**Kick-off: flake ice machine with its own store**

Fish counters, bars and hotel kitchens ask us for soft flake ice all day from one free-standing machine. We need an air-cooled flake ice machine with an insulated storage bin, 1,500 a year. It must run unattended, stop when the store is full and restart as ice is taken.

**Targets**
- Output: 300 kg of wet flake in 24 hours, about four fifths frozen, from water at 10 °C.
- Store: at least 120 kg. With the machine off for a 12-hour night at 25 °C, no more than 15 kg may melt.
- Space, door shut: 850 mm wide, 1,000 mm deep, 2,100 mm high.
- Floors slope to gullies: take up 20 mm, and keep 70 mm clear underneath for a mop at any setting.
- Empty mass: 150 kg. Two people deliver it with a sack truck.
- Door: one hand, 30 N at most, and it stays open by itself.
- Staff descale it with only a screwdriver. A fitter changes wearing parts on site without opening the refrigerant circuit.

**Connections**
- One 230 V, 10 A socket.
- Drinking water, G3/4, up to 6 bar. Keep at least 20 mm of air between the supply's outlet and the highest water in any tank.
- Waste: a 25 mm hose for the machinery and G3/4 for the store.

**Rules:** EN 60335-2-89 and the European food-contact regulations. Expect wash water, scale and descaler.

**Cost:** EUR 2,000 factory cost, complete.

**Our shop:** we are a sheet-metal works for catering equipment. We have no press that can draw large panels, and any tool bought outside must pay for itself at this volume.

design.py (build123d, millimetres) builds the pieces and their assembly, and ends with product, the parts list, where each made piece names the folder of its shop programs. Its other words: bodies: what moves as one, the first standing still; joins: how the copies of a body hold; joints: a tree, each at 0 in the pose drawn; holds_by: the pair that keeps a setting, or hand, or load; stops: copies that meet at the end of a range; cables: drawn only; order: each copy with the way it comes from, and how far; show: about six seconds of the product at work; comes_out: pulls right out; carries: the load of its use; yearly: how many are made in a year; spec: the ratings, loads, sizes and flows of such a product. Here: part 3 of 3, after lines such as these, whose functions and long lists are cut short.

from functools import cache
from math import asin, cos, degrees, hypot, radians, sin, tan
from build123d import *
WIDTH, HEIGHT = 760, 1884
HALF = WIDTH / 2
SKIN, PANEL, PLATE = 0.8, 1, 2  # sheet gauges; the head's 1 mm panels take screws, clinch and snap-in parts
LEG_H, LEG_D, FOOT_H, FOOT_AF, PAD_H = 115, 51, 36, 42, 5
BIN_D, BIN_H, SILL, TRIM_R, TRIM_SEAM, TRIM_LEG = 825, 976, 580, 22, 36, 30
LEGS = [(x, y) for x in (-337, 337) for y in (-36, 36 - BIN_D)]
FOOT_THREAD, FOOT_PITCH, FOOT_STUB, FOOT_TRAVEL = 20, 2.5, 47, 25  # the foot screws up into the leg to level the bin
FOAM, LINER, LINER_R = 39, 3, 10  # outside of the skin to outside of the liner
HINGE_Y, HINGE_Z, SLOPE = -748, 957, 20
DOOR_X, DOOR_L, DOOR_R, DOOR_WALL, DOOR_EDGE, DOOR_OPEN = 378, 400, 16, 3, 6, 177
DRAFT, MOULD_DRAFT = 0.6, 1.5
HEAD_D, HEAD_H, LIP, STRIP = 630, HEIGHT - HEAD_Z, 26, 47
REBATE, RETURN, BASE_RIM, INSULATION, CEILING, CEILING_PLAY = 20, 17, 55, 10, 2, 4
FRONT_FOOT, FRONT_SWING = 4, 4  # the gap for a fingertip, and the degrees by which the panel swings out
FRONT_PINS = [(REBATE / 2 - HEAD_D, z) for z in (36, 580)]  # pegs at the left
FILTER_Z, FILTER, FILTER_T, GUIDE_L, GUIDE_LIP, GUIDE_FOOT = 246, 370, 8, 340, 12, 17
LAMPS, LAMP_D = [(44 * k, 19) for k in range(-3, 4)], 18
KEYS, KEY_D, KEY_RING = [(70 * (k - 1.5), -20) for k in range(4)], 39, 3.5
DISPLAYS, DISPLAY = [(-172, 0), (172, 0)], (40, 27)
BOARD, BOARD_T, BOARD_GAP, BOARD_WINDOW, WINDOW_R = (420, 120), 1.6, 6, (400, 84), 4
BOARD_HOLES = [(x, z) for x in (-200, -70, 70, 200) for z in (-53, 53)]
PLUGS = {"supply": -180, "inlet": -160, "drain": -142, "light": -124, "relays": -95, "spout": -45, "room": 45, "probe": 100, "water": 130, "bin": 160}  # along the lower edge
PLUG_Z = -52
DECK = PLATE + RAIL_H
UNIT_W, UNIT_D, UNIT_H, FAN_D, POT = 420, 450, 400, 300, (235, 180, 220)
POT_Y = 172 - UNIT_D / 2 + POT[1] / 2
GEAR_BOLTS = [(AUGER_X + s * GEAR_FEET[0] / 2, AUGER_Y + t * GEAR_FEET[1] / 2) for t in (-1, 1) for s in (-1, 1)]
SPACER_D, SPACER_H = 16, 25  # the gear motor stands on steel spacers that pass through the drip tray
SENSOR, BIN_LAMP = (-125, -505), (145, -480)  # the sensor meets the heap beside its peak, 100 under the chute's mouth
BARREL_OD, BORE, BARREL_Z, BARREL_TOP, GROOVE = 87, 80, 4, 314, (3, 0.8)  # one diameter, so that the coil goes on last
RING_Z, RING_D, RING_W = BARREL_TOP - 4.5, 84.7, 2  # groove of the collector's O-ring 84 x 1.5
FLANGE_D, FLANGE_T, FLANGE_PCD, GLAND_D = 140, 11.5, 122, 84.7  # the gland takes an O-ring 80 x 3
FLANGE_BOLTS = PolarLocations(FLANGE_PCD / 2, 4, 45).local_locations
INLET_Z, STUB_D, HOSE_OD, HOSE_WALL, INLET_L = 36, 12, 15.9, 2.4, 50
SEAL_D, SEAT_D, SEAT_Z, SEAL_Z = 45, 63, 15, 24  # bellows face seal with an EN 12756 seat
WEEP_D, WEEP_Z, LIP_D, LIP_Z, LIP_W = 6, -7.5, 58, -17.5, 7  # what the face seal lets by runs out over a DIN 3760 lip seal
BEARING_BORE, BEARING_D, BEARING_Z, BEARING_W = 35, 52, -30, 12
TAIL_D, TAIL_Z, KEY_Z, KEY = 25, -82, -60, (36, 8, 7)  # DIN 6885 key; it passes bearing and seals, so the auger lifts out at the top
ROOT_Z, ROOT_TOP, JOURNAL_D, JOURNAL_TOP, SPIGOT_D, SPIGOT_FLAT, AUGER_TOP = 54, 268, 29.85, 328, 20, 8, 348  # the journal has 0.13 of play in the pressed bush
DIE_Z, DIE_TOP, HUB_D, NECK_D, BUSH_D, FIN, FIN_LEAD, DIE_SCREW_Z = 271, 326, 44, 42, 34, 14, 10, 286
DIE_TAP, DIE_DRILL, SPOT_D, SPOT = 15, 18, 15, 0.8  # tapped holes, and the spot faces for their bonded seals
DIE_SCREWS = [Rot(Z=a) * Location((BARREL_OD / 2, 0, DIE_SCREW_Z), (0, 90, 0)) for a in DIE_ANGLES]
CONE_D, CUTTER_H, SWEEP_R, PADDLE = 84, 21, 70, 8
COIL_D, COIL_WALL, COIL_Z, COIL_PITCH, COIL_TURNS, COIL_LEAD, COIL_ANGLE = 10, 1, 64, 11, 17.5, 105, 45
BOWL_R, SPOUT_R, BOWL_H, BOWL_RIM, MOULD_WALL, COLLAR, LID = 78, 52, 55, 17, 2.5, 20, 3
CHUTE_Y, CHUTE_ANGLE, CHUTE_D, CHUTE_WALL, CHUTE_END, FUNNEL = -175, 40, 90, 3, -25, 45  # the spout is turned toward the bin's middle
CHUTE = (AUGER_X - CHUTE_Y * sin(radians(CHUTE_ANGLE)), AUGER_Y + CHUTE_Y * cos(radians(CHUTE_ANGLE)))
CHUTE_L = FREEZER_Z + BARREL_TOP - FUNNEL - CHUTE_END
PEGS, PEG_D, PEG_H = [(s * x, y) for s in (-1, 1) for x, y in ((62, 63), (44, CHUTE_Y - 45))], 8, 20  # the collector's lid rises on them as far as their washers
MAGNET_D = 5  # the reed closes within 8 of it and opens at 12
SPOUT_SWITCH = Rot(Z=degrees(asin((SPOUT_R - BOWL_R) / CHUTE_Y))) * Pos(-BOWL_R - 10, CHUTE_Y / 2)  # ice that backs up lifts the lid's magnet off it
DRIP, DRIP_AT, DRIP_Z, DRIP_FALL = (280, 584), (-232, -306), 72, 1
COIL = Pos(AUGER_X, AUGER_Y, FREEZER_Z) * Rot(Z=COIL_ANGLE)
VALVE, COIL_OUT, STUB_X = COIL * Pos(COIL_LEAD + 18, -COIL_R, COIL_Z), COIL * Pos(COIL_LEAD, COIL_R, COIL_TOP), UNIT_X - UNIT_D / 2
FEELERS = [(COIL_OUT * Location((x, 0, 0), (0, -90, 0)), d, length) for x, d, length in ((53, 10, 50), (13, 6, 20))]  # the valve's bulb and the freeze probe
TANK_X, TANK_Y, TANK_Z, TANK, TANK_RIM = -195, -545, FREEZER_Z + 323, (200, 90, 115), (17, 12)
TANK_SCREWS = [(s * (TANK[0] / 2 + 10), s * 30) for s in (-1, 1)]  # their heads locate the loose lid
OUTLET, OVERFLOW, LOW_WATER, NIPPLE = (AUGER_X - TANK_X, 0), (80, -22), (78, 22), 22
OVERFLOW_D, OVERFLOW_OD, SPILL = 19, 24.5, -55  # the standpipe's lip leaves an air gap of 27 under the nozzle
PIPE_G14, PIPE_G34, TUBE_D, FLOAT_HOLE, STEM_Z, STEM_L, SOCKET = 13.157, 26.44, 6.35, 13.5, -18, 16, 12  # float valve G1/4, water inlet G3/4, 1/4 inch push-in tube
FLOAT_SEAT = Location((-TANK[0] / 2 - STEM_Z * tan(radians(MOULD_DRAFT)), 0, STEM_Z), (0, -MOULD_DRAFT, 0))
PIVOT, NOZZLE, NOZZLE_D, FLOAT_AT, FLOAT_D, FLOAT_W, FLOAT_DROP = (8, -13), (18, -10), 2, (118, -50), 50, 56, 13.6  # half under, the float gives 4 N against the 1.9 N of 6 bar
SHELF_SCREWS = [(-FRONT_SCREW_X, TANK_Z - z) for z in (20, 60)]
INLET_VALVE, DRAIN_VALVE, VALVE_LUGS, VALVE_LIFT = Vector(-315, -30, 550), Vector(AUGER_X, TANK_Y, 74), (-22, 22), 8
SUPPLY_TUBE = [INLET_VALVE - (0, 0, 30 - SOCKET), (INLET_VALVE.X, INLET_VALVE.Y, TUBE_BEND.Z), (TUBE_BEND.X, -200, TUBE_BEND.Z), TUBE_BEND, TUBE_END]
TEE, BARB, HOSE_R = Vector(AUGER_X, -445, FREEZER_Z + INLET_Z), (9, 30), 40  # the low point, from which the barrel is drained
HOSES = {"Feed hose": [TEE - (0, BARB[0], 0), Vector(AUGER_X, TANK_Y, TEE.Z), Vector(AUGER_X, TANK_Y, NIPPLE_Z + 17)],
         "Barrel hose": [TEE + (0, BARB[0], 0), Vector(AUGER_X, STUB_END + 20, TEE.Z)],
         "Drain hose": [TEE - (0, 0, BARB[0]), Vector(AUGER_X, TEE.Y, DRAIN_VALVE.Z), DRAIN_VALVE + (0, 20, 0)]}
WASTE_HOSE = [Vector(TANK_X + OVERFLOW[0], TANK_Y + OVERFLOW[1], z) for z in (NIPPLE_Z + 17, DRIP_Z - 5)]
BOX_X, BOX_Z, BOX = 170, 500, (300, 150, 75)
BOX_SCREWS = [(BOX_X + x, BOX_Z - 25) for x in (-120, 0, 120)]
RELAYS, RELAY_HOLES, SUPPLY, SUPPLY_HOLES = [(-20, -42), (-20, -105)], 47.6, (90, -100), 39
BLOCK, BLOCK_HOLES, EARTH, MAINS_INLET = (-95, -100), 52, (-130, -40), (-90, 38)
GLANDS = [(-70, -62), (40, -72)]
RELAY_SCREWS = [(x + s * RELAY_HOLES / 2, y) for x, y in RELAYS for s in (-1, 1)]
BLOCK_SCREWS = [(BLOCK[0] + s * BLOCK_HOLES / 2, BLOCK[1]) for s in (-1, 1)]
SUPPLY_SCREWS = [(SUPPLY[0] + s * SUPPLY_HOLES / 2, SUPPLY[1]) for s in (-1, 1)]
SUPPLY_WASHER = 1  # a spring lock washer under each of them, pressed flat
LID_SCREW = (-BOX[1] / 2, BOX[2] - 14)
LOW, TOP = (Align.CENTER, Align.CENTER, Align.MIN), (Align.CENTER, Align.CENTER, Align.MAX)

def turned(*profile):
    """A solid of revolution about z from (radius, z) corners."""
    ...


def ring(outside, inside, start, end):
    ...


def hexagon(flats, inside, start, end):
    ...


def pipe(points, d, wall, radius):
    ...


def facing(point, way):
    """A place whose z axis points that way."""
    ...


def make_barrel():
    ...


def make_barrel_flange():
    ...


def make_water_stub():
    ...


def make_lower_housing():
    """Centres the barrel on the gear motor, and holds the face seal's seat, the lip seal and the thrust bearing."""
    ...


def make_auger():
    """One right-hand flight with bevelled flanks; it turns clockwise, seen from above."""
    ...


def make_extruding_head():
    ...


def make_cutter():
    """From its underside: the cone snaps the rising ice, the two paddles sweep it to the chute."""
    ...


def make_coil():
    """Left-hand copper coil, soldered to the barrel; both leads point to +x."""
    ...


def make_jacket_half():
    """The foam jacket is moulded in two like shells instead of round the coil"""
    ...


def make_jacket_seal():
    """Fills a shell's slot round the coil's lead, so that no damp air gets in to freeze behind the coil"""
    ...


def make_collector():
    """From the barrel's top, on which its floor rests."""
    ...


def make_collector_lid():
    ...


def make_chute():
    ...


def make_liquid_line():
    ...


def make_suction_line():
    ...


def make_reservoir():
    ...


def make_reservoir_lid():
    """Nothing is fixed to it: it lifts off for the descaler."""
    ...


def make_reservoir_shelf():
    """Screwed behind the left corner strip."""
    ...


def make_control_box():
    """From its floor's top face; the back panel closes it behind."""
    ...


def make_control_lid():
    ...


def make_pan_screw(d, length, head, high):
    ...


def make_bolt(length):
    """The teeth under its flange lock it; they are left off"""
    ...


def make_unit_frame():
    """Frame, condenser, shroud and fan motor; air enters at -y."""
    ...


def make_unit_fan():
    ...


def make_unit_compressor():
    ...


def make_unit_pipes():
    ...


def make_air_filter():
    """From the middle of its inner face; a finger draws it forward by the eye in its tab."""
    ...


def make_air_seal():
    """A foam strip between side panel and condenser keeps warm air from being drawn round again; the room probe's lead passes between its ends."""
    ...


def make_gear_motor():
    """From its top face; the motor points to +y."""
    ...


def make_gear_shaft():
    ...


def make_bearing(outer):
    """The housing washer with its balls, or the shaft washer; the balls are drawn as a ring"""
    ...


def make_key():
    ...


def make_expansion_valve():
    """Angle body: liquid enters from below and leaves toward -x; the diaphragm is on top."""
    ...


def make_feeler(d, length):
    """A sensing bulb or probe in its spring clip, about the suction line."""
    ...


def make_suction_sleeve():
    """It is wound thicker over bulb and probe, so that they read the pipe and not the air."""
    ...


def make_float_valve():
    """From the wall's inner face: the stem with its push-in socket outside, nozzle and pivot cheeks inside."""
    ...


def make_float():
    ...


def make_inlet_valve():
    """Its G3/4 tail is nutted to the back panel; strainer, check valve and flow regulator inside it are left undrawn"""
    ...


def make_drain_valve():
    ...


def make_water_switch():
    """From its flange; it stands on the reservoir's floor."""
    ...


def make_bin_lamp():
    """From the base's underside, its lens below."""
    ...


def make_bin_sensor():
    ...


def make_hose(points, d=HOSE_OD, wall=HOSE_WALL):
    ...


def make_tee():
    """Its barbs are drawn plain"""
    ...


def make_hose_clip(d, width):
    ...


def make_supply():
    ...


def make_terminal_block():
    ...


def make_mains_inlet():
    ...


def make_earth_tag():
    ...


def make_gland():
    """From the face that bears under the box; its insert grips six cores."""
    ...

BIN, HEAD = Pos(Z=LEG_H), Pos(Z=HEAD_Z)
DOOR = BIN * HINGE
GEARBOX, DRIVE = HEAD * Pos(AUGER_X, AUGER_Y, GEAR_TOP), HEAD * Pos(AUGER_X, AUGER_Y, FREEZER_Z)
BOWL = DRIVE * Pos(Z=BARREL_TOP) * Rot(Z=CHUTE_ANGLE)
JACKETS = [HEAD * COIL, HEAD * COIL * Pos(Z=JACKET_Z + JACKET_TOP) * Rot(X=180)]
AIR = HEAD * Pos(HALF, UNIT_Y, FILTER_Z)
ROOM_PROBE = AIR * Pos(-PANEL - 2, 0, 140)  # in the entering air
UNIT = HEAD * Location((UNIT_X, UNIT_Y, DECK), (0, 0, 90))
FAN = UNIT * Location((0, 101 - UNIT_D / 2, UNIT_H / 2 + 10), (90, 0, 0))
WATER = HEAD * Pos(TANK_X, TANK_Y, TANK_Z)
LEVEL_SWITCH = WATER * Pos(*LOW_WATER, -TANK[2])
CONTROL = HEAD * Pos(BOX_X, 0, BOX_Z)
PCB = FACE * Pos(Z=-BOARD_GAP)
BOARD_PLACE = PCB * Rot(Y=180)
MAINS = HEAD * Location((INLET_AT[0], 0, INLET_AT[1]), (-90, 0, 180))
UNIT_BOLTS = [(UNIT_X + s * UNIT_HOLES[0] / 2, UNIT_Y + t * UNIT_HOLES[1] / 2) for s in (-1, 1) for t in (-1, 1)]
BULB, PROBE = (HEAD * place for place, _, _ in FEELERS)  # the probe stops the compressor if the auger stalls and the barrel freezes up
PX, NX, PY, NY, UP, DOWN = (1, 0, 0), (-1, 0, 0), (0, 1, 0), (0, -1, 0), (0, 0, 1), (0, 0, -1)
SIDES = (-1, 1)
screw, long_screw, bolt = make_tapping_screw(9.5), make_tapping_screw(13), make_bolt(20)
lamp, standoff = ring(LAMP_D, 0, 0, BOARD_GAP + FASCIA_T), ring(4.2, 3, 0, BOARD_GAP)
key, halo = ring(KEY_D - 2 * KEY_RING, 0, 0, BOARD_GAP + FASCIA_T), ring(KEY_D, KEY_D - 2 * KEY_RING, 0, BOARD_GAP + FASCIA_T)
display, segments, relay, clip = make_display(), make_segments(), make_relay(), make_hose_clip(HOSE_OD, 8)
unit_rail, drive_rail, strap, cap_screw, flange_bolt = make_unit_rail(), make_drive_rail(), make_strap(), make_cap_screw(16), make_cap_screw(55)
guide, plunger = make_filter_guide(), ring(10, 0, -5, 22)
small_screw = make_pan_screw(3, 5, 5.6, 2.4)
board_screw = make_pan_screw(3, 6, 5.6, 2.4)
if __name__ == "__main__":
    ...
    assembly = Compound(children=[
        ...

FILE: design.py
        *[PCB * Pos(*p, -BOARD_T) * Rot(X=180) * board_screw for p in BOARD_HOLES],  # Board screw
        *[PCB * Pos(p) * lamp for p in LAMPS[::6]],  # Red lamp
        *[PCB * Pos(p) * lamp for p in LAMPS[1:6]],  # Blue lamp
        *[PCB * Pos(p) * display for p in DISPLAYS],  # Display
        *[PCB * Pos(p) * segments for p in DISPLAYS],  # Display LED bars

        *[PCB * Pos(p) * key for p in KEYS],  # Touch key
        *[PCB * Pos(p) * halo for p in KEYS],  # Touch key light ring
        GEARBOX * make_gear_motor(),  # Gear motor-1
        GEARBOX * make_gear_shaft(),  # Gear motor shaft-1
        *[HEAD * Pos(*p, DECK) * ring(SPACER_D, 8.4, 0, SPACER_H) for p in GEAR_BOLTS],  # Gear spacer
        *[HEAD * Pos(*p, DECK + SPACER_H + 8) * make_bolt(45) for p in GEAR_BOLTS],  # Gear bolt
        DRIVE * make_lower_housing(),  # Lower housing-1
        DRIVE * Pos(Z=BEARING_Z) * make_bearing(True),  # Bearing outer-1
        DRIVE * Pos(Z=BEARING_Z) * make_bearing(False),  # Bearing inner-1
        DRIVE * Pos(Z=LIP_Z) * turned((LIP_D / 2, 0), (LIP_D / 2, LIP_W), (SEAL_D / 2, LIP_W), (SEAL_D / 2 + 1, 5), (SEAL_D / 2, 3), (SEAL_D / 2 + 2, 1), (SEAL_D / 2 + 3, 5), (LIP_D / 2 - 2, 5), (LIP_D / 2 - 2, 0)),  # Lip seal-1
        DRIVE * ring(SEAT_D, SEAL_D + 2, SEAT_Z, SEAL_Z),  # Seal seat-1
        DRIVE * ring(SEAT_D - 2, SEAL_D, SEAL_Z, ROOT_Z),  # Seal head-1
        DRIVE * Pos(Z=BARREL_Z / 2) * Torus(BORE / 2 + 1.2, 1.5),  # O-ring-1
        DRIVE * make_auger(),  # Auger-1
        DRIVE * Pos(TAIL_D / 2 - 4, 0, KEY_Z) * make_key(),  # Key-1
        DRIVE * make_barrel(),  # Barrel-1
        DRIVE * make_barrel_flange(),  # Barrel flange-1
        DRIVE * facing((0, -BORE / 2 - 1, INLET_Z), NY) * make_water_stub(),  # Water stub-1
        *[DRIVE * Pos(Z=FLANGE_T) * place * flange_bolt for place in FLANGE_BOLTS],  # Flange bolt
        HEAD * COIL * make_coil(),  # Coil-1
        *[place * make_jacket_half() for place in JACKETS],  # Jacket half
        *[place * make_jacket_seal() for place in JACKETS],  # Jacket seal
        DRIVE * make_extruding_head(),  # Extruding head-1
        DRIVE * Pos(Z=DIE_Z) * turned((15.02, -2), (21, -2), (21, 0), (BUSH_D / 2 + 0.03, 0), (BUSH_D / 2 + 0.03, 24), (15.02, 24)),  # Top bush-1
        *[DRIVE * place * ring(14, 8.7, -SPOT, 1 - SPOT) for place in DIE_SCREWS],  # Head screw seal
        *[DRIVE * place * Pos(Z=1 - SPOT) * cap_screw for place in DIE_SCREWS],  # Head screw
        DRIVE * Pos(Z=JOURNAL_TOP) * make_cutter(),  # Cutter-1
        DRIVE * Pos(Z=JOURNAL_TOP + CUTTER_H) * ring(30, 8.4, 0, 4),  # Cutter washer-1
        DRIVE * Pos(Z=JOURNAL_TOP + CUTTER_H + 4) * bolt,  # Cutter bolt-1
        BOWL * make_collector(),  # Collector-1
        DRIVE * Pos(Z=RING_Z) * Torus(RING_D / 2 + 0.6, 0.75),  # Collar O-ring-1
        BOWL * Pos(Z=1 - COLLAR) * make_hose_clip(BARREL_OD + 2 * MOULD_WALL - 0.1, 9),  # Collar clip-1
        BOWL * Pos(Z=BOWL_H) * make_collector_lid(),  # Collector lid-1
        BOWL * SPOUT_SWITCH * Pos(Z=BOWL_H) * ring(MAGNET_D, 0, 0, LID),  # Lid magnet-1
        *[BOWL * Pos(*p, BOWL_H + PEG_H) * ring(12, 4.3, 0, 1) for p in PEGS],  # Lid washer

        *[BOWL * Pos(*p, BOWL_H + PEG_H + 1) * screw for p in PEGS],  # Lid screw
        BOWL * SPOUT_SWITCH * Pos(Z=BOWL_H - MOULD_WALL) * Box(9, 23, 6, align=TOP),  # Spout switch-1
        BOWL * Pos(0, CHUTE_Y, -FUNNEL) * make_chute(),  # Chute-1
        HEAD * Pos(CHUTE) * ring(CHUTE_D + 26, CHUTE_D, DRIP_Z, CHUTE_END + CHUTE_L),  # Chute sleeve-1
        HEAD * Pos(*SENSOR, PLATE) * make_bin_sensor(),  # Bin sensor-1
        HEAD * Pos(SENSOR) * hexagon(24, 18, -4, 0),  # Bin sensor nut-1
        HEAD * Pos(BIN_LAMP) * make_bin_lamp(),  # Bin lamp-1
        HEAD * Pos(*BIN_LAMP, PLATE) * hexagon(24, 18, 0, 4),  # Bin lamp nut-1
        UNIT * make_unit_frame(),  # Condenser-1
        FAN * make_unit_fan(),  # Condenser fan-1
        UNIT * make_unit_compressor(),  # Compressor-1
        UNIT * make_unit_pipes(),  # Unit pipes-1
        AIR * make_air_filter(),  # Air filter-1
        *[AIR * Rot(X=a) * Pos(Z=-FILTER / 2 - play) * guide for a, play in ((0, 0), (90, 0), (180, 1))],  # Filter guide
        AIR * Pos(-PANEL, 0) * make_air_seal(),  # Air seal-1
        ROOM_PROBE * Box(4, 8, 40),  # Room probe-1
        *[HEAD * Pos(*p, DECK + 2) * make_bolt(16) for p in UNIT_BOLTS],  # Unit bolt
        HEAD * VALVE * make_expansion_valve(),  # Expansion valve-1
        BULB * make_feeler(*FEELERS[0][1:]),  # Valve bulb-1
        PROBE * make_feeler(*FEELERS[1][1:]),  # Freeze probe-1
        HEAD * make_suction_sleeve(),  # Suction sleeve-1
        HEAD * make_liquid_line(),  # Liquid line-1
        HEAD * make_suction_line(),  # Suction line-1
        WATER * make_reservoir_shelf(),  # Reservoir shelf-1
        WATER * make_reservoir(),  # Reservoir-1
        WATER * make_reservoir_lid(),  # Reservoir lid-1
        *[WATER * Pos(p) * screw for p in TANK_SCREWS],  # Reservoir screw
        *[HEAD * facing((x, REBATE - HEAD_D, z), NY) * screw for x, z in SHELF_SCREWS],  # Shelf screw
        WATER * FLOAT_SEAT * make_float_valve(),  # Float valve-1
        WATER * FLOAT_SEAT * make_float(),  # Float-1
        WATER * FLOAT_SEAT * facing((-MOULD_WALL, 0, 0), NX) * hexagon(17, PIPE_G14, 0, 5),  # Float valve nut-1
        LEVEL_SWITCH * Pos(Z=1.2) * make_water_switch(),  # Low water switch-1
        LEVEL_SWITCH * ring(16, 8, 0, 1.5),  # Low water switch seal-1
        LEVEL_SWITCH * Pos(Z=-MOULD_WALL) * hexagon(13, 8, -4, 0),  # Low water switch nut-1
        HEAD * Pos(INLET_VALVE) * make_inlet_valve(),  # Inlet valve-1
        HEAD * Pos(INLET_VALVE) * plunger,  # Inlet plunger-1
        HEAD * facing((INLET_VALVE.X, 0, INLET_VALVE.Z), PY) * hexagon(32, PIPE_G34, 0, 6),  # Inlet nut-1
        HEAD * pipe(SUPPLY_TUBE, TUBE_D, 1, 25),  # Supply tube-1
        HEAD * Pos(DRAIN_VALVE) * make_drain_valve(),  # Drain valve-1
        HEAD * Pos(DRAIN_VALVE) * plunger,  # Drain plunger-1
        *[HEAD * Pos(DRAIN_VALVE) * Pos(x, 0, -9) * long_screw for x in VALVE_LUGS],  # Valve screw
        HEAD * Pos(TEE) * make_tee(),  # Hose tee-1
        HEAD * make_hose(HOSES["Feed hose"]),  # Feed hose-1
        HEAD * make_hose(HOSES["Barrel hose"]),  # Barrel hose-1
        HEAD * make_hose(HOSES["Drain hose"]),  # Drain hose-1
        HEAD * make_hose(WASTE_HOSE, OVERFLOW_OD, 3.2),  # Overflow hose-1
        *[HEAD * facing(way[0], way[1] - way[0]) * Pos(Z=4) * clip for ends in HOSES.values() for way in (ends, ends[::-1])],  # Hose clip
        HEAD * facing(WASTE_HOSE[0], DOWN) * Pos(Z=4) * make_hose_clip(OVERFLOW_OD, 8),  # Overflow clip-1
        *[HEAD * facing((x, 0, z), PY) * screw for x, z in BOX_SCREWS],  # Bracket screw
        CONTROL * make_control_box(),  # Control box-1
        CONTROL * make_control_lid(),  # Control lid-1
        *[CONTROL * facing((s * (BOX[0] / 2 + PANEL), *LID_SCREW), (s, 0, 0)) * screw for s in SIDES],  # Control lid screw
        *[CONTROL * Pos(p) * relay for p in RELAYS],  # Relay
        CONTROL * Pos(BLOCK) * make_terminal_block(),  # Terminal block-1
        *[CONTROL * Pos(*p, 3) * screw for p in RELAY_SCREWS + BLOCK_SCREWS],  # Box screw
        CONTROL * Pos(SUPPLY) * make_supply(),  # Power supply-1
        *[CONTROL * facing((*p, -PLATE), DOWN) * ring(5.6, 3.1, 0, SUPPLY_WASHER) for p in SUPPLY_SCREWS],  # Supply lock washer
        *[CONTROL * facing((*p, -PLATE - SUPPLY_WASHER), DOWN) * small_screw for p in SUPPLY_SCREWS],  # Supply screw
        CONTROL * facing((*EARTH, -PLATE), DOWN) * make_pan_screw(4, 10, 8, 3.1),  # Earth screw-1
        CONTROL * Pos(EARTH) * make_earth_tag(),  # Earth tag-1
        CONTROL * Pos(*EARTH, 0.8) * ring(8, 4.3, 0, 0.5),  # Earth washer-1
        CONTROL * Pos(*EARTH, 1.3) * hexagon(7, 4, 0, 3.2),  # Earth nut-1
        *[CONTROL * facing((*p, -PLATE), DOWN) * make_gland() for p in GLANDS],  # Cable gland
        *[CONTROL * Pos(p) * hexagon(26, 20, 0, 6) for p in GLANDS],  # Cable gland nut
        MAINS * make_mains_inlet(),  # Mains inlet-1
    ])


STEEL, GALVANISED, STAINLESS, BLACK = "stainless steel 304", "galvanised steel DX51D", "brushed stainless steel", "#16181a plastic"
MADE = {
    (STEEL, STAINLESS): ["Bin side left", "Bin side right", "Bin front", "Bin back", "Baffle", "Base", "Side panel left", "Side panel right", "Front panel", "Fascia panel", "Back panel", "Top cover", "Strap", "Filter guide",
                         "Control lid"],
    (STEEL, "stainless steel"): ["Corner trim", "Unit rail", "Drive rail", "Barrel", "Barrel flange", "Water stub", "Lower housing", "Auger", "Extruding head", "Cutter"],
    (GALVANISED, "zinc steel"): ["Floor pan", "Leg plate", "Reservoir shelf", "Control box"],
    ("ABS", "white plastic"): ["Liner wall", "Liner header", "Liner floor", "Ceiling", "Baffle cleat", "Collector", "Collector lid", "Chute", "Drip tray"],
    ("PP", "white plastic"): ["Reservoir", "Reservoir lid"],
    ("ABS", BLACK): ["Door frame", "Door"],
    ("foam", "#e3cf8f plastic"): ["Bin foam", "Header foam", "Door foam", "Jacket half"],
    ("foam", "white plastic"): ["Base insulation"],
    ("foam", "black rubber"): ["Bin gasket"],  # soft closed-cell EPDM sponge, ASTM D1056 2A0, 10 kPa at 25%
    ("foam", "#050505 plastic"): ["Fascia tape"],
    ("acrylic", "#050505 plastic"): ["Fascia"],
    ("PET", "clear"): ["Fascia overlay"],
    ("copper", "copper"): ["Coil", "Liquid line", "Suction line"],
    ("FR4", "green plastic"): ["Control board"],
}


def bought(name, material=STEEL, finish="stainless steel", **more):
    return {"bought": name, "material": material, "finish": finish, **more}


def thread(male, d, pitch, start, end, x=0, y=0):
    return {"male": male, "d": d, "pitch": pitch, "from": [x, y, start], "to": [x, y, end]}


def copies(name, count, first=1):
    return [f"{name}-{k}" for k in range(first, first + count)]


def at(place, x=0, y=0, z=0):
    return list((place * Pos(x, y, z)).position)


def put(names, way=None, travel=40, **more):
    """A step of the assembly: pieces by name (their first copy), or a list of copies."""
    names = [n if n[0] == "@" else f"{n}-1" for n in names.split(", ")] if isinstance(names, str) else names
    return {"put": names, **({"from": list(way), "travel": travel} if way else {}), **more}


def wire(colour, *points, d=2.5):
    """A lead through these points."""
    ways = [Vector(b) - Vector(a) for a, b in zip(points[:1] + points, points[1:] + points[-1:])]
    return {"d": d, "finish": colour, "through": [["cabinet", list(p), list(w.normalized())] for p, w in zip(points, ways)]}


def above(point, rise=22):
    return [point[0], point[1], point[2] + rise]


def link(colour, start, end, d=2.5):
    """A lead between two terminals that face upward."""
    return wire(colour, start, above(start), above(end, 30), end, d=d)


def out_of_box(gland, start, k):
    """From a terminal down through a gland, as the k-th of six cores."""
    x, y = GLANDS[gland][0] + 4 * cos(radians(60 * k)), GLANDS[gland][1] + 4 * sin(radians(60 * k))
    return [start, above(start), at(CONTROL, x, y, 45), at(CONTROL, x, y, 10), at(CONTROL, x, y, -30), at(CONTROL, x, y - 10, -60)]


def to_board(plug, pole):
    return [at(BOARD_PLACE, PLUGS[plug] + 2.5 * pole, PLUG_Z, z) for z in (90, 30, BOARD_T)]


def leads(plug, place, *points, count=2, way=(0, 2.5, 0)):
    """Cores that run side by side from a part, through these points of its own frame, to a plug on the board."""
    return [wire(MINUS, *[at(place, *(Vector(p) + Vector(way) * (k - (count - 1) / 2))) for p in points], *to_board(plug, k), d=1.6) for k in range(count)]


LIVE, NEUTRAL, GROUND, PLUS, MINUS = "brown plastic", "blue plastic", "green plastic", "red plastic", "black plastic"
BLOCK_L, BLOCK_N = ([at(CONTROL * Pos(BLOCK), x, y, 17) for y in (5, -5)] for x in (-9, 9))
SUPPLY_ENDS = [at(CONTROL * Pos(SUPPLY), 24.25, 7.62 * k, 17.5) for k in range(-2, 3)]
RELAY_ENDS = [[at(CONTROL * Pos(p), x, y, 18) for x in (-24.3, 24.3) for y in (-12.7, 12.7)] for p in RELAYS]
EARTH_END = at(CONTROL * Pos(EARTH), 14, 0, 5)
CABLES = [
    *[wire(colour, at(MAINS, x, y, -32), at(MAINS, x, y, -45), above(end), end)
      for colour, x, y, end in ((LIVE, -7, 14, BLOCK_L[0]), (NEUTRAL, 7, 14, BLOCK_N[0]), (GROUND, 0, -11.5, EARTH_END))],
    *[link(LIVE, BLOCK_L[1], end) for end in (SUPPLY_ENDS[0], RELAY_ENDS[0][0], RELAY_ENDS[1][0])],
    link(NEUTRAL, BLOCK_N[1], SUPPLY_ENDS[1]), link(GROUND, EARTH_END, SUPPLY_ENDS[2]),
    *[wire(colour, *out_of_box(0, start, k), at(UNIT, 12 * k - 12, 180, 360), at(UNIT, 12 * k - 12, 180, 215), at(UNIT, 12 * k - 12, POT_Y + POT[1] / 2 + 26, 180))
      for k, (colour, start) in enumerate(((LIVE, RELAY_ENDS[0][1]), (NEUTRAL, BLOCK_N[1]), (GROUND, EARTH_END)))],
    *[wire(colour, *out_of_box(0, start, k + 3), at(GEARBOX, 200, 140 - 10 * k, 230), at(GEARBOX, 75, 140 - 10 * k, 160), at(GEARBOX, 60, 145 - 12 * k, 30), at(GEARBOX, 60, 145 - 12 * k, -20))
      for k, (colour, start) in enumerate(((LIVE, RELAY_ENDS[1][1]), (NEUTRAL, BLOCK_N[1]), (GROUND, EARTH_END)))],
    *[wire((PLUS, MINUS)[k % 2], *out_of_box(1, start, k), at(CONTROL, 3 * k, -220, -50), *to_board(plug, pole), d=1.6)
      for k, (start, plug, pole) in enumerate(((SUPPLY_ENDS[4], "supply", 0), (SUPPLY_ENDS[3], "supply", 1),
                                               *[(end, "relays", n) for n, end in enumerate(RELAY_ENDS[0][2:] + RELAY_ENDS[1][2:])]))],
    *leads("water", LEVEL_SWITCH, (0, 0, -12.8), (0, 0, -35), (70, 0, -35), (90, 0, 150)),
    *leads("bin", HEAD * Pos(SENSOR), (0, 0, 30), (0, -5, 75), (20, -35, 95), (70, -45, 130), (80, -45, 520), count=3),
    *leads("probe", PROBE, (9.2, 0, 10), (30, 0, 25), (60, 0, 15), (210, 0, -20)),
    *leads("room", ROOM_PROBE, (0, 0, 20), (-4, 0, 40), (-4, 0, 70), (-60, -100, 200)),
    *leads("spout", BOWL * SPOUT_SWITCH * Pos(Z=BOWL_H - MOULD_WALL - 3), (-4.5, 0, 0), (-25, 0, 0), (-35, 0, 50)),
    *leads("light", HEAD * Pos(BIN_LAMP), (0, 0, 14), (0, -10, 24), (0, -55, 26), (0, -70, 70), (0, -70, 520)),
    *leads("inlet", HEAD * Pos(INLET_VALVE), (0, 0, 52), (0, 0, 80), (300, -300, 110), way=(10, 0, 0)),
    *leads("drain", HEAD * Pos(DRAIN_VALVE), (0, 0, 52), (0, 0, 70), (60, -45, 90), (230, -45, 110), (240, -40, 480), way=(10, 0, 0)),
    wire("copper", at(HEAD * VALVE, z=30), at(HEAD * VALVE, 25, 20, 70), at(BULB, 11.2, -60, -60), at(BULB, 14, -10, -45), at(BULB, 11.2, 0, -25), d=2),  # the valve's capillary
]

LEG, UNIT_NAME = "adjustable stainless appliance leg 51 x 115, M16 stud", "air-cooled condensing set R290, 230 V 1050 W, with overload and high-pressure cut-outs; 1900 W of cooling at -10 C"
GEAR = "right-angle gear motor 230 V 200 W, IP55, with thermal cut-out, 1:100, 14 rpm, 95 N m, hollow shaft 25"
SEAL, WASTE = "mechanical face seal 45 mm, carbon and ceramic, EPDM, spring 40 N", "tank drain G3/4 with gasket and back nut"
FLOAT, LEVEL = "miniature float valve G1/4 with push-in socket, nozzle 2 mm, 1 to 6 bar", "upright reed float switch M8 with washer and nut, 50 V 0.5 A"
EYE, TXV = "diffuse infrared sensor M18, 5 V 25 mA, NPN, 100 mm", "thermostatic expansion valve R290, 1.8 kW, with bulb"
DIGITS, HOSE = "two-digit LED display 0.8 inch, blue, common cathode", "food-grade silicone hose 7/16 x 5/8 inch"
TOUCH, GLAND = "capacitive touch key 39 mm with LED ring, 5 V 10 mA", "M20 cable gland with a six-hole insert and lock nut, nylon"
FILL = "drinking water inlet solenoid valve G3/4, 5 V 2.5 W, normally closed, with strainer, check valve and 1.2 l/min flow regulator"
DUMP, THRUST = "drain solenoid valve, 12 mm barb, 5 V 2.5 W, normally closed, food grade", "thrust ball bearing 51107, 35 x 52 x 12, packed with food-grade grease"
LIGHT = "sealed LED lamp M18 with gasket and nut, white, 5 V 1 W, IP67"
CLINCH_STEEL = "stainless steel 420"  # the hardened studs and standoffs that are sold for stainless sheet
SCREWS = ["Pan screw", "Skin screw", "Fascia screw", "Base screw", "Shelf screw", "Reservoir screw", "Lid screw", "Back screw", "Cover screw", "Strap screw", "Bracket screw", "Control lid screw", "Box screw"]
BOUGHT = {
    **{name: bought("TAPPING 4.2x9.5") for name in SCREWS},
    "Baffle screw": bought("TAPPING 4.2x13"), "Valve screw": bought("TAPPING 4.2x13"),
    "Front screw": bought("ISO7045 M5x10"), "Front peg": bought("STUD M4x10", CLINCH_STEEL),
    "Front post": bought("self-clinching standoff M5 x 20, for stainless sheet", CLINCH_STEEL, threads=[thread(False, 5, 0.8, 0, REBATE)]),
    **{f"{name} bolt": bought(f"self-locking bolt with serrated flange M8 x {length}, DIN 6921, stainless", threads=[thread(True, 8, 1.25, 0, -length)])
       for name, length in (("Gear", 45), ("Unit", 16), ("Cutter", 20))},
    "Flange bolt": bought("ISO4762 M8x55"), "Gear spacer": bought("spacer sleeve 8.4 x 16 x 25, stainless"),
    "Head screw": bought("ISO4762 M8x16 with a food-grade nylon thread lock patch to DIN 267-28"),  # a lock washer would spoil the seal under its head
    "Cutter washer": bought("shaft end washer 8.4 x 30 x 4, stainless"),
    "Board screw": bought("ISO7045 M3x6"), "Standoff": bought("STANDOFF M3x6", CLINCH_STEEL),
    "Supply screw": bought("ISO7045 M3x5"), "Supply lock washer": bought("spring lock washer M3, DIN 7980, square section, 3.1 x 5.6 x 1", "stainless spring steel 301"),
    "Earth screw": bought("ISO7045 M4x10"), "Earth nut": bought("ISO4032 M4"), "Earth washer": bought("toothed lock washer M4, DIN 6797"), "Earth tag": bought("earth lug M4, 6 mm2", "copper", "tin"),
    "Hinge pin": bought("half-length grooved pin 8 x 60, ISO 8745, stainless"), "Hinge bush": bought("snap-in pivot bush, bore 8, for a 16 hole in a 3 mm wall", "PA6", "black plastic"),
    "Leg nut": bought("weld nut DIN 929 M16", "mild steel S235", "steel", threads=[thread(False, 16, 2, 0, 13)]),
    "Rail nut": bought("weld nut DIN 929 M8, stainless", threads=[thread(False, 8, 1.25, -6.5, 0)]),
    "Leg": bought(LEG, grams=220, threads=[thread(True, 16, 2, 0, 20), thread(False, FOOT_THREAD, FOOT_PITCH, *[FOOT_H + FOOT_TRAVEL - LEG_H - SKIN + z for z in (0, FOOT_STUB + 1)])]),
    "Leg foot": bought(LEG, grams=130, threads=[thread(True, FOOT_THREAD, FOOT_PITCH, FOOT_H, FOOT_H + FOOT_STUB)]), "Leg pad": bought(LEG, "rubber", "black rubber"),
    "Drain": bought(WASTE, "PP", "white plastic", threads=[thread(True, 26.44, 1.814, 0, -62)]), "Drain gasket": bought(WASTE, "rubber EPDM", "black rubber"),
    "Drain nut": bought(WASTE, "PP", "white plastic", threads=[thread(False, 26.44, 1.814, -LINER, -LINER - 9)]),
    "Red lamp": bought("LED light block 18 mm round, red, 10 mA", "PC", "#ff2a2a plastic"), "Blue lamp": bought("LED light block 18 mm round, blue, 10 mA", "PC", "#3d8bff plastic"),
    "Display": bought(DIGITS, "PC", "#14204a plastic"), "Display LED bars": bought(DIGITS, "PC", "#9cc4ff plastic"),
    "Touch key": bought(TOUCH, "PC", "#050505 plastic"), "Touch key light ring": bought(TOUCH, "PC", "white plastic"),
    "Gear motor": bought(GEAR, "aluminium", "light grey paint", grams=8000, threads=[thread(False, 8, 1.25, 0, -17, p.position.X, p.position.Y) for p in FLANGE_BOLTS]),
    "Gear motor shaft": bought(GEAR, "steel C45", "steel"), "Key": bought("round-ended key 8 x 7 x 36 to DIN 6885", "steel C45", "bright steel"),
    "Bearing outer": bought(THRUST, "bearing steel 100Cr6", "ground steel", grams=52), "Bearing inner": bought(THRUST, "bearing steel 100Cr6", "ground steel", grams=32),
    "Lip seal": bought("rotary shaft seal 45 x 58 x 7, type AS, with a stainless spring", "rubber NBR", "black rubber"),
    "Seal seat": bought(SEAL, "ceramic", "white plastic"), "Seal head": bought(SEAL, grams=90), "O-ring": bought("ORING 80x3", "rubber EPDM", "black rubber"),
    "Collar O-ring": bought("ORING 84x1.5", "rubber EPDM", "black rubber"), "Head screw seal": bought("bonded sealing washer M8, 8.7 x 14 x 1, stainless with EPDM lip"),

    "Top bush": bought("food-grade carbon-filled resin flange bearing 30 x 34 x 26", "carbon-filled phenolic", "black plastic", grams=10),  # it hardly swells or shrinks in ice water
    "Collar clip": bought("worm drive hose clip 80 to 100, stainless"), "Hose clip": bought("worm drive hose clip 12 to 20, stainless"),
    "Overflow clip": bought("worm drive hose clip 20 to 32, stainless"), "Chute sleeve": bought("closed-cell pipe insulation 90 x 13", "foam", "black rubber"),
    "Lid washer": bought("large washer 4.3 x 12 x 1, ISO 7093, stainless"), "Lid magnet": bought("MAGNET 5x3", "neodymium magnet", "nickel"), "Spout switch": bought("sealed reed switch 23 x 9 x 6, self-adhesive, 50 V 0.5 A", "ABS", "black plastic"),
    "Bin lamp": bought(LIGHT, "copolyester", "white plastic", threads=[thread(True, 18, 1, 0, 14)]), "Bin lamp nut": bought(LIGHT, "PA6", "white plastic", threads=[thread(False, 18, 1, 0, 4)]),
    "Sill seal": bought("bead of food-grade polyurethane sealant", "rubber", "white rubber"), "Jacket seal": bought("closed-cell two-part polyurethane gun foam", "foam", "#e3cf8f plastic"),
    "Bin sensor": bought(EYE, "PBT-GF30", "black plastic", threads=[thread(True, 18, 1, 0, -24)]), "Bin sensor nut": bought(EYE, "PBT-GF30", "black plastic", threads=[thread(False, 18, 1, 0, -4)]),
    "Condenser": bought(UNIT_NAME, GALVANISED, "zinc steel", grams=15000), "Condenser fan": bought(UNIT_NAME, "aluminium", "aluminium", grams=200),
    "Compressor": bought(UNIT_NAME, "mild steel S235", "black steel", grams=17000), "Unit pipes": bought(UNIT_NAME, "copper", "copper", grams=498),
    "Air filter": bought("washable mesh dust filter 370 x 370 x 8 with a pull tab", "PP", "black plastic", grams=160),
    "Air seal": bought("self-adhesive foam strip 15 x 35", "foam", "black rubber"), "Room probe": bought("NTC probe 10k, 4 x 8 x 40, self-adhesive", "ABS", "black plastic"),
    "Expansion valve": bought(TXV, "brass", "brass"), "Valve bulb": bought("sensing bulb of the expansion valve, in a stainless spring clip", finish="copper"),
    "Freeze probe": bought("NTC probe 10k, 6 x 20, in a stainless spring clip"), "Suction sleeve": bought("self-adhesive foam pipe tape 50 x 3, wound in three layers", "foam", "black rubber"),
    "Float valve": bought(FLOAT, "acetal (POM)", "white plastic", threads=[{**thread(True, PIPE_G14, 1.337, 0, 0), "to": [-STEM_L, 0, 0]}]), "Float": bought(FLOAT, "PP", "blue plastic", grams=18),
    "Float valve nut": bought("back nut G1/4, acetal", "acetal (POM)", "white plastic", threads=[thread(False, PIPE_G14, 1.337, 0, 5)]),
    "Inlet valve": bought(FILL, "PA6-GF30", "white plastic", threads=[{**thread(True, PIPE_G34, 1.814, 0, 0), "from": [0, -INLET_VALVE.Y - PANEL, 0], "to": [0, 21 - INLET_VALVE.Y, 0]}]),
    "Inlet plunger": bought(FILL), "Inlet nut": bought("back nut G3/4, stainless", threads=[thread(False, PIPE_G34, 1.814, 0, 6)]),
    "Supply tube": bought("food-grade polyethylene tube 1/4 inch, 16 bar", "LDPE", "white plastic", flexible=True),
    "Drain valve": bought(DUMP, "PP", "white plastic"), "Drain plunger": bought(DUMP),
    "Low water switch": bought(LEVEL, "PP", "white plastic", threads=[thread(True, 8, 1.25, 0, -14)]), "Low water switch seal": bought(LEVEL, "silicone", "white rubber"),
    "Low water switch nut": bought(LEVEL, "PP", "white plastic", threads=[thread(False, 8, 1.25, 0, -4)]),
    **{name: bought(HOSE, "silicone", "white rubber", tube=HOSE_OD) for name in HOSES},
    "Overflow hose": bought("food-grade silicone hose 18 x 24.5", "silicone", "white rubber", tube=OVERFLOW_OD),
    "Hose tee": bought("barbed hose tee 12 mm, food grade", "PP", "white plastic"),
    "Relay": bought("solid state relay 25 A, 24 to 380 V AC, control 3 to 32 V DC", "white plastic, potted", "white plastic", grams=103),
    "Power supply": bought("enclosed power supply 5 V 15 W, 3 A, 62.5 x 51 x 28", "aluminium", "aluminium", grams=130, threads=[thread(False, 3, 0.5, 0, 2.5, s * SUPPLY_HOLES / 2) for s in SIDES]),
    "Terminal block": bought("barrier terminal block, 2 poles, 450 V 25 A", "PA6-GF30 V0", "black plastic"),
    "Mains inlet": bought("IEC appliance inlet with switch and fuse, C14, 10 A, snap-in, 1 mm", "pa6", "black plastic", grams=28),
    "Cable gland": bought(GLAND, "PA6", "grey plastic", threads=[thread(True, 20, 1.5, 0, -10)]), "Cable gland nut": bought(GLAND, "PA6", "grey plastic", threads=[thread(False, 20, 1.5, 0, 6)]),
}
HOSE_ENDS = [("Feed hose", "Hose tee"), ("Feed hose", "Reservoir"), ("Barrel hose", "Hose tee"), ("Barrel hose", "Water stub"),
             ("Drain hose", "Hose tee"), ("Drain hose", "Drain valve")]
LEAD_WAY, JACKET_WAY = (at(Rot(Z=COIL_ANGLE), *way) for way in (PX, PY))
OUT_OF_SLOPE, FOOT_TURN = (0, -cos(radians(SLOPE)), sin(radians(SLOPE))), 360 * FOOT_TRAVEL / FOOT_PITCH

product = {
    "name": "Flake ice machine on storage bin",
    "yearly": 1500,
    "pieces": {**{name: {"folder": name.lower().replace(" ", "_"), "material": material, "finish": finish} for (material, finish), names in MADE.items() for name in names}, **BOUGHT},
    "bodies": {
        "cabinet": ["Floor pan-1"],
        "door": ["Door-1", "Door foam-1", "Hinge bush-1", "Hinge bush-2"],
        "auger": ["Auger-1", "Key-1", "Gear motor shaft-1", "Bearing inner-1", "Seal head-1", "Cutter-1", "Cutter washer-1", "Cutter bolt-1"],
        "fan": ["Condenser fan-1"],
        "float": ["Float-1"],
        "inlet": ["Inlet plunger-1"],
        "drain": ["Drain plunger-1"],
        "spout lid": ["Collector lid-1", "Lid magnet-1"],
        "filter": ["Air filter-1"],
        **{f"foot {k}": [f"Leg foot-{k}", f"Leg pad-{k}"] for k in range(1, 5)},
    },
    "joins": [
        *[[nut, plate, "weld"] for nut, plate in zip(copies("Leg nut", 4), copies("Leg plate", 4))],  # projection welds
        *[[plate, "Floor pan-1", "weld"] for plate in copies("Leg plate", 4)],  # spot welds
        *[[nut, rail, "weld"] for k, nut in enumerate(copies("Rail nut", 8)) for rail in [(copies("Unit rail", 2) + copies("Drive rail", 2))[k // 2]]],
        *[[rail, "Base-1", "weld"] for rail in copies("Unit rail", 2) + copies("Drive rail", 2)],  # spot welds
        *[[trim, skin, "glue"] for trim, side in zip(copies("Corner trim", 2), ("Bin side left-1", "Bin side right-1")) for skin in (side, "Bin front-1")],  # bonding tape
        *[[guide, "Side panel right-1", "weld"] for guide in copies("Filter guide", 3)],  # spot welds
        ["Liner wall-1", "Liner floor-1", "weld"], ["Liner header-1", "Liner wall-1", "weld"],  # hot-gas welds
        ["Sill seal-1", "Liner wall-1", "glue"], ["Drip tray-1", "Base-1", "glue"],  # sealant
        *[[cleat, "Liner wall-1", "glue"] for cleat in copies("Baffle cleat", 2)],  # solvent cement
        *[["Bin foam-1", f"{name}-1", "glue"] for name in ("Liner wall", "Liner floor", "Door frame", "Floor pan", "Bin side left", "Bin side right", "Bin front", "Bin back")],  # the foam's own bond
        ["Door foam-1", "Door-1", "glue"], ["Header foam-1", "Liner header-1", "glue"],
        ["Header foam-1", "Door frame-1", "glue"],  # polyurethane adhesive: header, foam and frame carry the gasket's front as one beam
        *[[pin, "Door frame-1", "press"] for pin in copies("Hinge pin", 2)], *[[bush, "Door-1", "snap"] for bush in copies("Hinge bush", 2)],
        *[["Bin gasket-1", f"Bin {skin}-1", "glue"] for skin in ("side left", "side right", "back")], ["Lid magnet-1", "Collector lid-1", "glue"],
        *[[f"{a}-1", f"{b}-1", "glue"] for a, b in (("Base insulation", "Base"), ("Ceiling", "Base insulation"), ("Fascia tape", "Fascia panel"), ("Fascia", "Fascia tape"), ("Fascia overlay", "Fascia"),
                                                    ("Air seal", "Side panel right"), ("Room probe", "Side panel right"), ("Spout switch", "Collector"), ("Chute sleeve", "Chute"))],  # self-adhesive
        *[[post, "Fascia panel-1", "press"] for post in copies("Standoff", 8)],
        *[[peg, "Front panel-1", "press"] for peg in copies("Front peg", 2)],
        *[[post, "Side panel right-1", "press"] for post in copies("Front post", 2)],
        *[[part, "Control board-1", "solder"] for part in copies("Red lamp", 2) + copies("Blue lamp", 5) + copies("Display", 2) + copies("Touch key", 4)],
        ["Barrel flange-1", "Barrel-1", "weld"], ["Water stub-1", "Barrel-1", "weld"],  # TIG
        ["Coil-1", "Barrel-1", "solder"],  # soft solder
        *[[f"{a}-1", f"{b}-1", "solder"] for a, b in (("Expansion valve", "Coil"), ("Liquid line", "Expansion valve"), ("Liquid line", "Unit pipes"), ("Suction line", "Coil"), ("Suction line", "Unit pipes"))],
        ["Valve bulb-1", "Suction line-1", "snap"], ["Freeze probe-1", "Suction line-1", "snap"], ["Suction sleeve-1", "Suction line-1", "glue"],
        *[[half, "Barrel-1", "glue"] for half in copies("Jacket half", 2)],
        ["Jacket half-1", "Jacket half-2", "glue"],  # polyurethane adhesive shuts both seams against vapour
        *[[seal, other, "glue"] for seal in copies("Jacket seal", 2) for other in ("Coil-1", *copies("Jacket half", 2))],  # the foam's own bond
        ["Lip seal-1", "Lower housing-1", "press"], ["Top bush-1", "Extruding head-1", "press"],
        ["Seal seat-1", "Lower housing-1", "press"], ["Seal head-1", "Auger-1", "press"],  # their rubber cup and bellows grip, and are drawn as squeezed
        ["Collar clip-1", "Collector-1", "clamp"], ["Collector-1", "Barrel-1", "clamp"],  # the clip's worm draws the slit collar shut
        ["Chute-1", "Collector-1", "glue"],  # solvent cement
        *[[a, b, "clamp"] for k, (hose, end) in enumerate(HOSE_ENDS, 1) for a, b in ((f"Hose clip-{k}", f"{hose}-1"), (f"{hose}-1", f"{end}-1"))],
        ["Overflow clip-1", "Overflow hose-1", "clamp"], ["Overflow hose-1", "Reservoir-1", "clamp"],
        *[["Supply tube-1", valve, "press"] for valve in ("Inlet valve-1", "Float valve-1")],  # push-in sockets, their collets left undrawn
        ["Reservoir lid-1", "Reservoir-1", "rests"], ["Mains inlet-1", "Back panel-1", "snap"],
    ],
    "joints": [
        {"name": "door", "type": "hinge", "on": "cabinet", "moves": "door", "at": at(DOOR), "axis": NX, "range": [0, DOOR_OPEN]},
        {"name": "auger", "type": "hinge", "on": "cabinet", "moves": "auger", "at": at(DRIVE), "axis": DOWN},
        {"name": "fan", "type": "hinge", "on": "cabinet", "moves": "fan", "at": at(FAN), "axis": NX},
        {"name": "float", "type": "hinge", "on": "cabinet", "moves": "float", "at": at(WATER * FLOAT_SEAT, PIVOT[0], 0, PIVOT[1]), "axis": PY, "range": [0, FLOAT_DROP], "holds_by": "load"},
        *[{"name": name, "type": "slide", "on": "cabinet", "moves": name, "at": at(HEAD, *place), "axis": UP, "range": [0, VALVE_LIFT]} for name, place in (("inlet", INLET_VALVE), ("drain", DRAIN_VALVE))],
        {"name": "spout lid", "type": "slide", "on": "cabinet", "moves": "spout lid", "at": at(BOWL, z=BOWL_H), "axis": UP, "range": [0, PEG_H - LID], "holds_by": "load"},
        {"name": "filter", "type": "slide", "on": "cabinet", "moves": "filter", "at": at(AIR), "axis": NY, "range": [0, FILTER], "comes_out": True},
        *[{"name": f"level {k}", "type": "screw", "on": "cabinet", "moves": f"foot {k}", "at": [*p, 0], "axis": UP, "pitch": FOOT_PITCH,
           "range": [0, FOOT_TURN], "comes_out": True} for k, p in enumerate(LEGS, 1)],
    ],
    "stops": [
        {"joint": "door", "at": 0, "between": ["Door-1", "Door frame-1"]},
        {"joint": "door", "at": DOOR_OPEN, "between": ["Door-1", "Front panel-1"]},
        {"joint": "float", "at": 0, "between": ["Float-1", "Float valve-1"]},
        {"joint": "float", "at": FLOAT_DROP, "between": ["Float-1", "Reservoir-1"]},
        *[{"joint": name.lower(), "at": end, "between": [f"{name} plunger-1", f"{name} valve-1"]} for name in ("Inlet", "Drain") for end in (0, VALVE_LIFT)],
        {"joint": "spout lid", "at": 0, "between": ["Collector lid-1", "Collector-1"]},
        {"joint": "spout lid", "at": PEG_H - LID, "between": ["Collector lid-1", "Lid washer-1"]},
        {"joint": "filter", "at": 0, "between": ["Air filter-1", "Filter guide-2"]},
        *[{"joint": f"level {k}", "at": FOOT_TURN, "between": [f"Leg foot-{k}", f"Leg-{k}"]} for k in range(1, 5)],
    ],
    "cables": CABLES,
    "order": [
        put("Floor pan"), put(copies("Leg plate", 4), UP), put(copies("Leg nut", 4), UP),
        put("Bin side left", NX), put("Bin side right", PX), put("Bin front", NY), put("Bin back", PY),
        put(copies("Pan screw", 12), DOWN), put(copies("Skin screw", 4), PY), put(copies("Corner trim", 2), UP, BIN_H),
        *[put([f"{name}-{k}" for name in ("Leg", "Leg foot", "Leg pad")], DOWN) for k in range(1, 5)],
        {"group": "liner", "steps": [put("Liner floor"), put("Drain gasket", UP), put("Drain", UP, 70), put("Drain nut", DOWN, 70), put("Liner wall", UP), put("Liner header", UP, 100), put("Header foam", UP, 100)]},
        put("@liner", UP, BIN_H + 30), put("Sill seal", in_place="poured"), put("Door frame", OUT_OF_SLOPE, 150), put("Bin foam", in_place="poured"),
        put(copies("Baffle cleat", 2), UP, 300), put("Baffle", UP, 300), *[put(copies("Baffle screw", 2, 2 + s), path=[[-40 * s, 0, 0], [0, 80, 0], [0, 0, 300]]) for s in SIDES],
        {"group": "door", "steps": [put("Door"), put("Door foam", in_place="poured"), put(["Hinge bush-1"], NX), put(["Hinge bush-2"], PX)]},
        put("@door", OUT_OF_SLOPE, 80), put(["Hinge pin-1"], NX, 70), put(["Hinge pin-2"], PX, 70), put("Bin gasket", UP),
        {"group": "head", "steps": [
            put("Base"),
            *[step for k, rail in enumerate(copies("Unit rail", 2) + copies("Drive rail", 2)) for step in
              ({"group": f"rail {k}", "steps": [put([rail]), put(copies("Rail nut", 2, 2 * k + 1), DOWN)]}, put(f"@rail {k}", UP, 60))],
            put("Bin sensor", UP), put("Bin sensor nut", DOWN), put("Bin lamp", DOWN), put("Bin lamp nut", UP), put("Base insulation", DOWN), put("Ceiling", DOWN),
            put("Drip tray", UP, 80), put(copies("Gear spacer", 4), UP), put("Gear motor, Gear motor shaft", UP, 60), put(copies("Gear bolt", 4), UP, 60),
            {"group": "housing", "steps": [
                put("Lower housing"), put("Bearing outer, Bearing inner", UP, 60), put("Lip seal", UP, 50), put("Seal seat", UP), put("O-ring", UP, 60)]},
            put("@housing", UP),
            {"group": "barrel", "steps": [put("Barrel"), put("Barrel flange", DOWN), put("Water stub", NY), put("Coil", UP, 270), put("Collar O-ring", UP)]},
            put("@barrel", UP, 60), *[put([f"Flange bolt-{k + 1}"], path=[[0, 0, 56], list(place.position)]) for k, place in enumerate(FLANGE_BOLTS)],
            put("Expansion valve", LEAD_WAY, 12), put("Liquid line", DOWN, 12), put("Suction line", LEAD_WAY, 12),
            put("Condenser, Condenser fan, Compressor, Unit pipes", path=[[9, 0, 0], [0, 0, 35], [500, 0, 0]]),
            *[put([f"Unit bolt-{k + 1}"], path=[[0, 0, 50], [0, 80 * SIDES[k % 2], 0]]) for k in range(4)],
            put("Valve bulb", UP, 20), put("Freeze probe", UP, 20), put(["Jacket half-1"], [-v for v in JACKET_WAY], 80), put(["Jacket half-2"], JACKET_WAY, 80),
            put(copies("Jacket seal", 2), in_place="poured"), put("Suction sleeve", in_place="wound"),
            {"group": "auger", "steps": [put("Auger"), put("Seal head", DOWN, ROOT_Z - TAIL_Z), put("Key", PX)]}, put("@auger", UP, 420),
            {"group": "extruder", "steps": [put("Extruding head"), put("Top bush", DOWN)]},
            put("@extruder", UP, 90), *[put([f"{name}-{k}"], place.z_axis.direction) for k, place in enumerate(DIE_SCREWS, 1) for name in ("Head screw seal", "Head screw")],
            {"group": "collector", "steps": [put("Collector"), put("Spout switch", DOWN), put("Chute", DOWN), put("Chute sleeve", DOWN, 490), put("Collar clip", DOWN)]},
            put("@collector", UP, 600), put("Cutter", UP, 70), put("Cutter washer", UP), put("Cutter bolt", UP),
            {"group": "spout lid", "steps": [put("Collector lid"), put("Lid magnet", UP)]}, put("@spout lid", UP), put(copies("Lid washer", 4), UP), put(copies("Lid screw", 4), UP),
            put("Barrel hose", NY), put(copies("Hose clip", 2, 3), along="Barrel hose-1"), put("Hose tee", NY),
            put("Drain hose", DOWN, 24), put(copies("Hose clip", 2, 5), along="Drain hose-1"), put("Drain valve, Drain plunger", path=[[0, -22, 0], [0, 0, 80]]), put(copies("Valve screw", 2), UP),
            put("Feed hose", NY), put(copies("Hose clip", 2), along="Feed hose-1"),
            {"group": "right side", "steps": [put("Side panel right"), put(copies("Front post", 2), PY), put(copies("Filter guide", 3), PX), put("Air seal", NX), put("Room probe", NX)]},
            put("Side panel left", NX, 80), put("@right side", PX, 80), put(copies("Base screw", 2), NY),
            {"group": "reservoir", "steps": [
                put("Reservoir shelf"), put("Reservoir", UP, 150), put(copies("Reservoir screw", 2), UP),
                put("Low water switch seal", UP, 130), put("Low water switch", UP, 140), put("Low water switch nut", DOWN),
                put("Float valve, Float", path=[at(Rot(Y=-MOULD_DRAFT), STEM_L + 1), [0, 0, 120]]), put("Float valve nut", at(Rot(Y=-MOULD_DRAFT), -1), 20),
                put("Overflow hose", DOWN), put("Overflow clip", along="Overflow hose-1")]},
            put("@reservoir", path=[[0, 0, 20], [30, 0, 0], [0, -200, 0]]), put(copies("Shelf screw", 2), NY), put("Reservoir lid", path=[[0, 0, 10], [10, 0, 0], [0, -160, 0]]),
            {"group": "fascia", "steps": [
                put("Fascia panel"), put(copies("Standoff", 8), NY),
                {"group": "board", "steps": [put("Control board"), put(copies("Red lamp", 2) + copies("Blue lamp", 5), NY),
                                             *[put([f"Touch key-{k}", f"Touch key light ring-{k}"], NY) for k in range(1, 5)],
                                             *[put([f"Display-{k}", f"Display LED bars-{k}"], NY) for k in (1, 2)]]},
                put("@board", PY), put(copies("Board screw", 8), PY), put("Fascia tape", NY), put("Fascia", NY), put("Fascia overlay", NY)]},
            put("@fascia", NY), put(copies("Fascia screw", 4), PY, 15),
            {"group": "back", "steps": [
                put("Back panel"), put("Inlet valve, Inlet plunger", NY), put("Inlet nut", PY),
                {"group": "box", "steps": [
                    put("Control box"), put(copies("Relay", 2) + ["Terminal block-1", "Power supply-1"], UP, 80), put(copies("Box screw", 6), UP),
                    put(copies("Cable gland", 2), DOWN), put(copies("Cable gland nut", 2), UP),
                    put(copies("Supply lock washer", 2), DOWN), put(copies("Supply screw", 2) + ["Earth screw-1"], DOWN), put("Earth tag", UP), put("Earth washer", UP), put("Earth nut", UP)]},
                put("@box", NY), put(copies("Bracket screw", 3), PY), put("Mains inlet", PY), put("Control lid", UP),
                put(["Control lid screw-1"], NX), put(["Control lid screw-2"], PX)]},
            put("@back", PY, 200), put(copies("Back screw", 6), PY),
            put("Supply tube", in_place="threaded"),  # it is led along the left panel and pushed into both sockets
            put("Top cover", UP), put(copies("Cover screw", 2), NY)]},
        put("@head", UP, 60), put(copies("Strap", 2), PY), put(copies("Strap screw", 4), PY), put("Air filter", NY, FILTER),
        {"group": "front", "steps": [put("Front panel"), put(copies("Front peg", 2), PX)]},
        put("@front", path=[at(Rot(Z=-FRONT_SWING), 11), [0, -60, 0]], turn={"at": at(HEAD, STRIP - HALF, *FRONT_PINS[0]), "axis": DOWN, "angle": FRONT_SWING}),
        put(copies("Front screw", 2), NY),
    ],
    "show": [
        {"light": True, "seconds": 0.5},
        {"move": {"inlet": VALVE_LIFT, "float": FLOAT_DROP / 2, "auger": 180, "fan": 1080}, "seconds": 1.5, "steady": True},
        {"move": {"door": DOOR_OPEN, "auger": 420, "fan": 2520}, "seconds": 2},
        {"move": {"door": 0, "float": 0, "auger": 720, "fan": 3960}, "seconds": 2},
    ],
    "spec": {
        "size": [WIDTH, None, HEIGHT], "volts": 230, "watts": 1400, "mates": [["Inlet valve-1", "G3/4"]],
        "flows": [
            {"of": "water", "bar": 6, "in": at(HEAD, INLET_VALVE.X, 15, INLET_VALVE.Z), "out": at(HEAD * Pos(INLET_VALVE), z=-26), "open": {"inlet": VALVE_LIFT}, "shut": {"inlet": 0}, "bore": 3},
            {"of": "water", "bar": 6, "in": at(WATER * FLOAT_SEAT, -12), "out": at(WATER, *OUTLET, -TANK[2] - 10), "open": {"float": FLOAT_DROP}, "shut": {"float": 0}, "bore": 1.5},
            {"of": "water", "bar": 0, "in": at(WATER, *OUTLET, -TANK[2] - 10), "out": at(DRIVE, 0, -BARREL_OD / 2 - 5, INLET_Z), "bore": 7},
            {"of": "water", "bar": 0, "in": at(HEAD, *TEE), "out": at(HEAD * Pos(DRAIN_VALVE), z=-18), "open": {"drain": VALVE_LIFT}, "shut": {"drain": 0}, "bore": 6},
            {"of": "water", "bar": 0, "in": at(WATER, *OVERFLOW, SPILL - 30), "out": at(HEAD * Pos(WASTE_HOSE[1]), z=30), "bore": 14}],
        "loads": [{"joint": "auger", "newton_metres": 95}],
    },
    "carries": [{"on": ["Liner floor-1"], "newtons": 1800}],
}
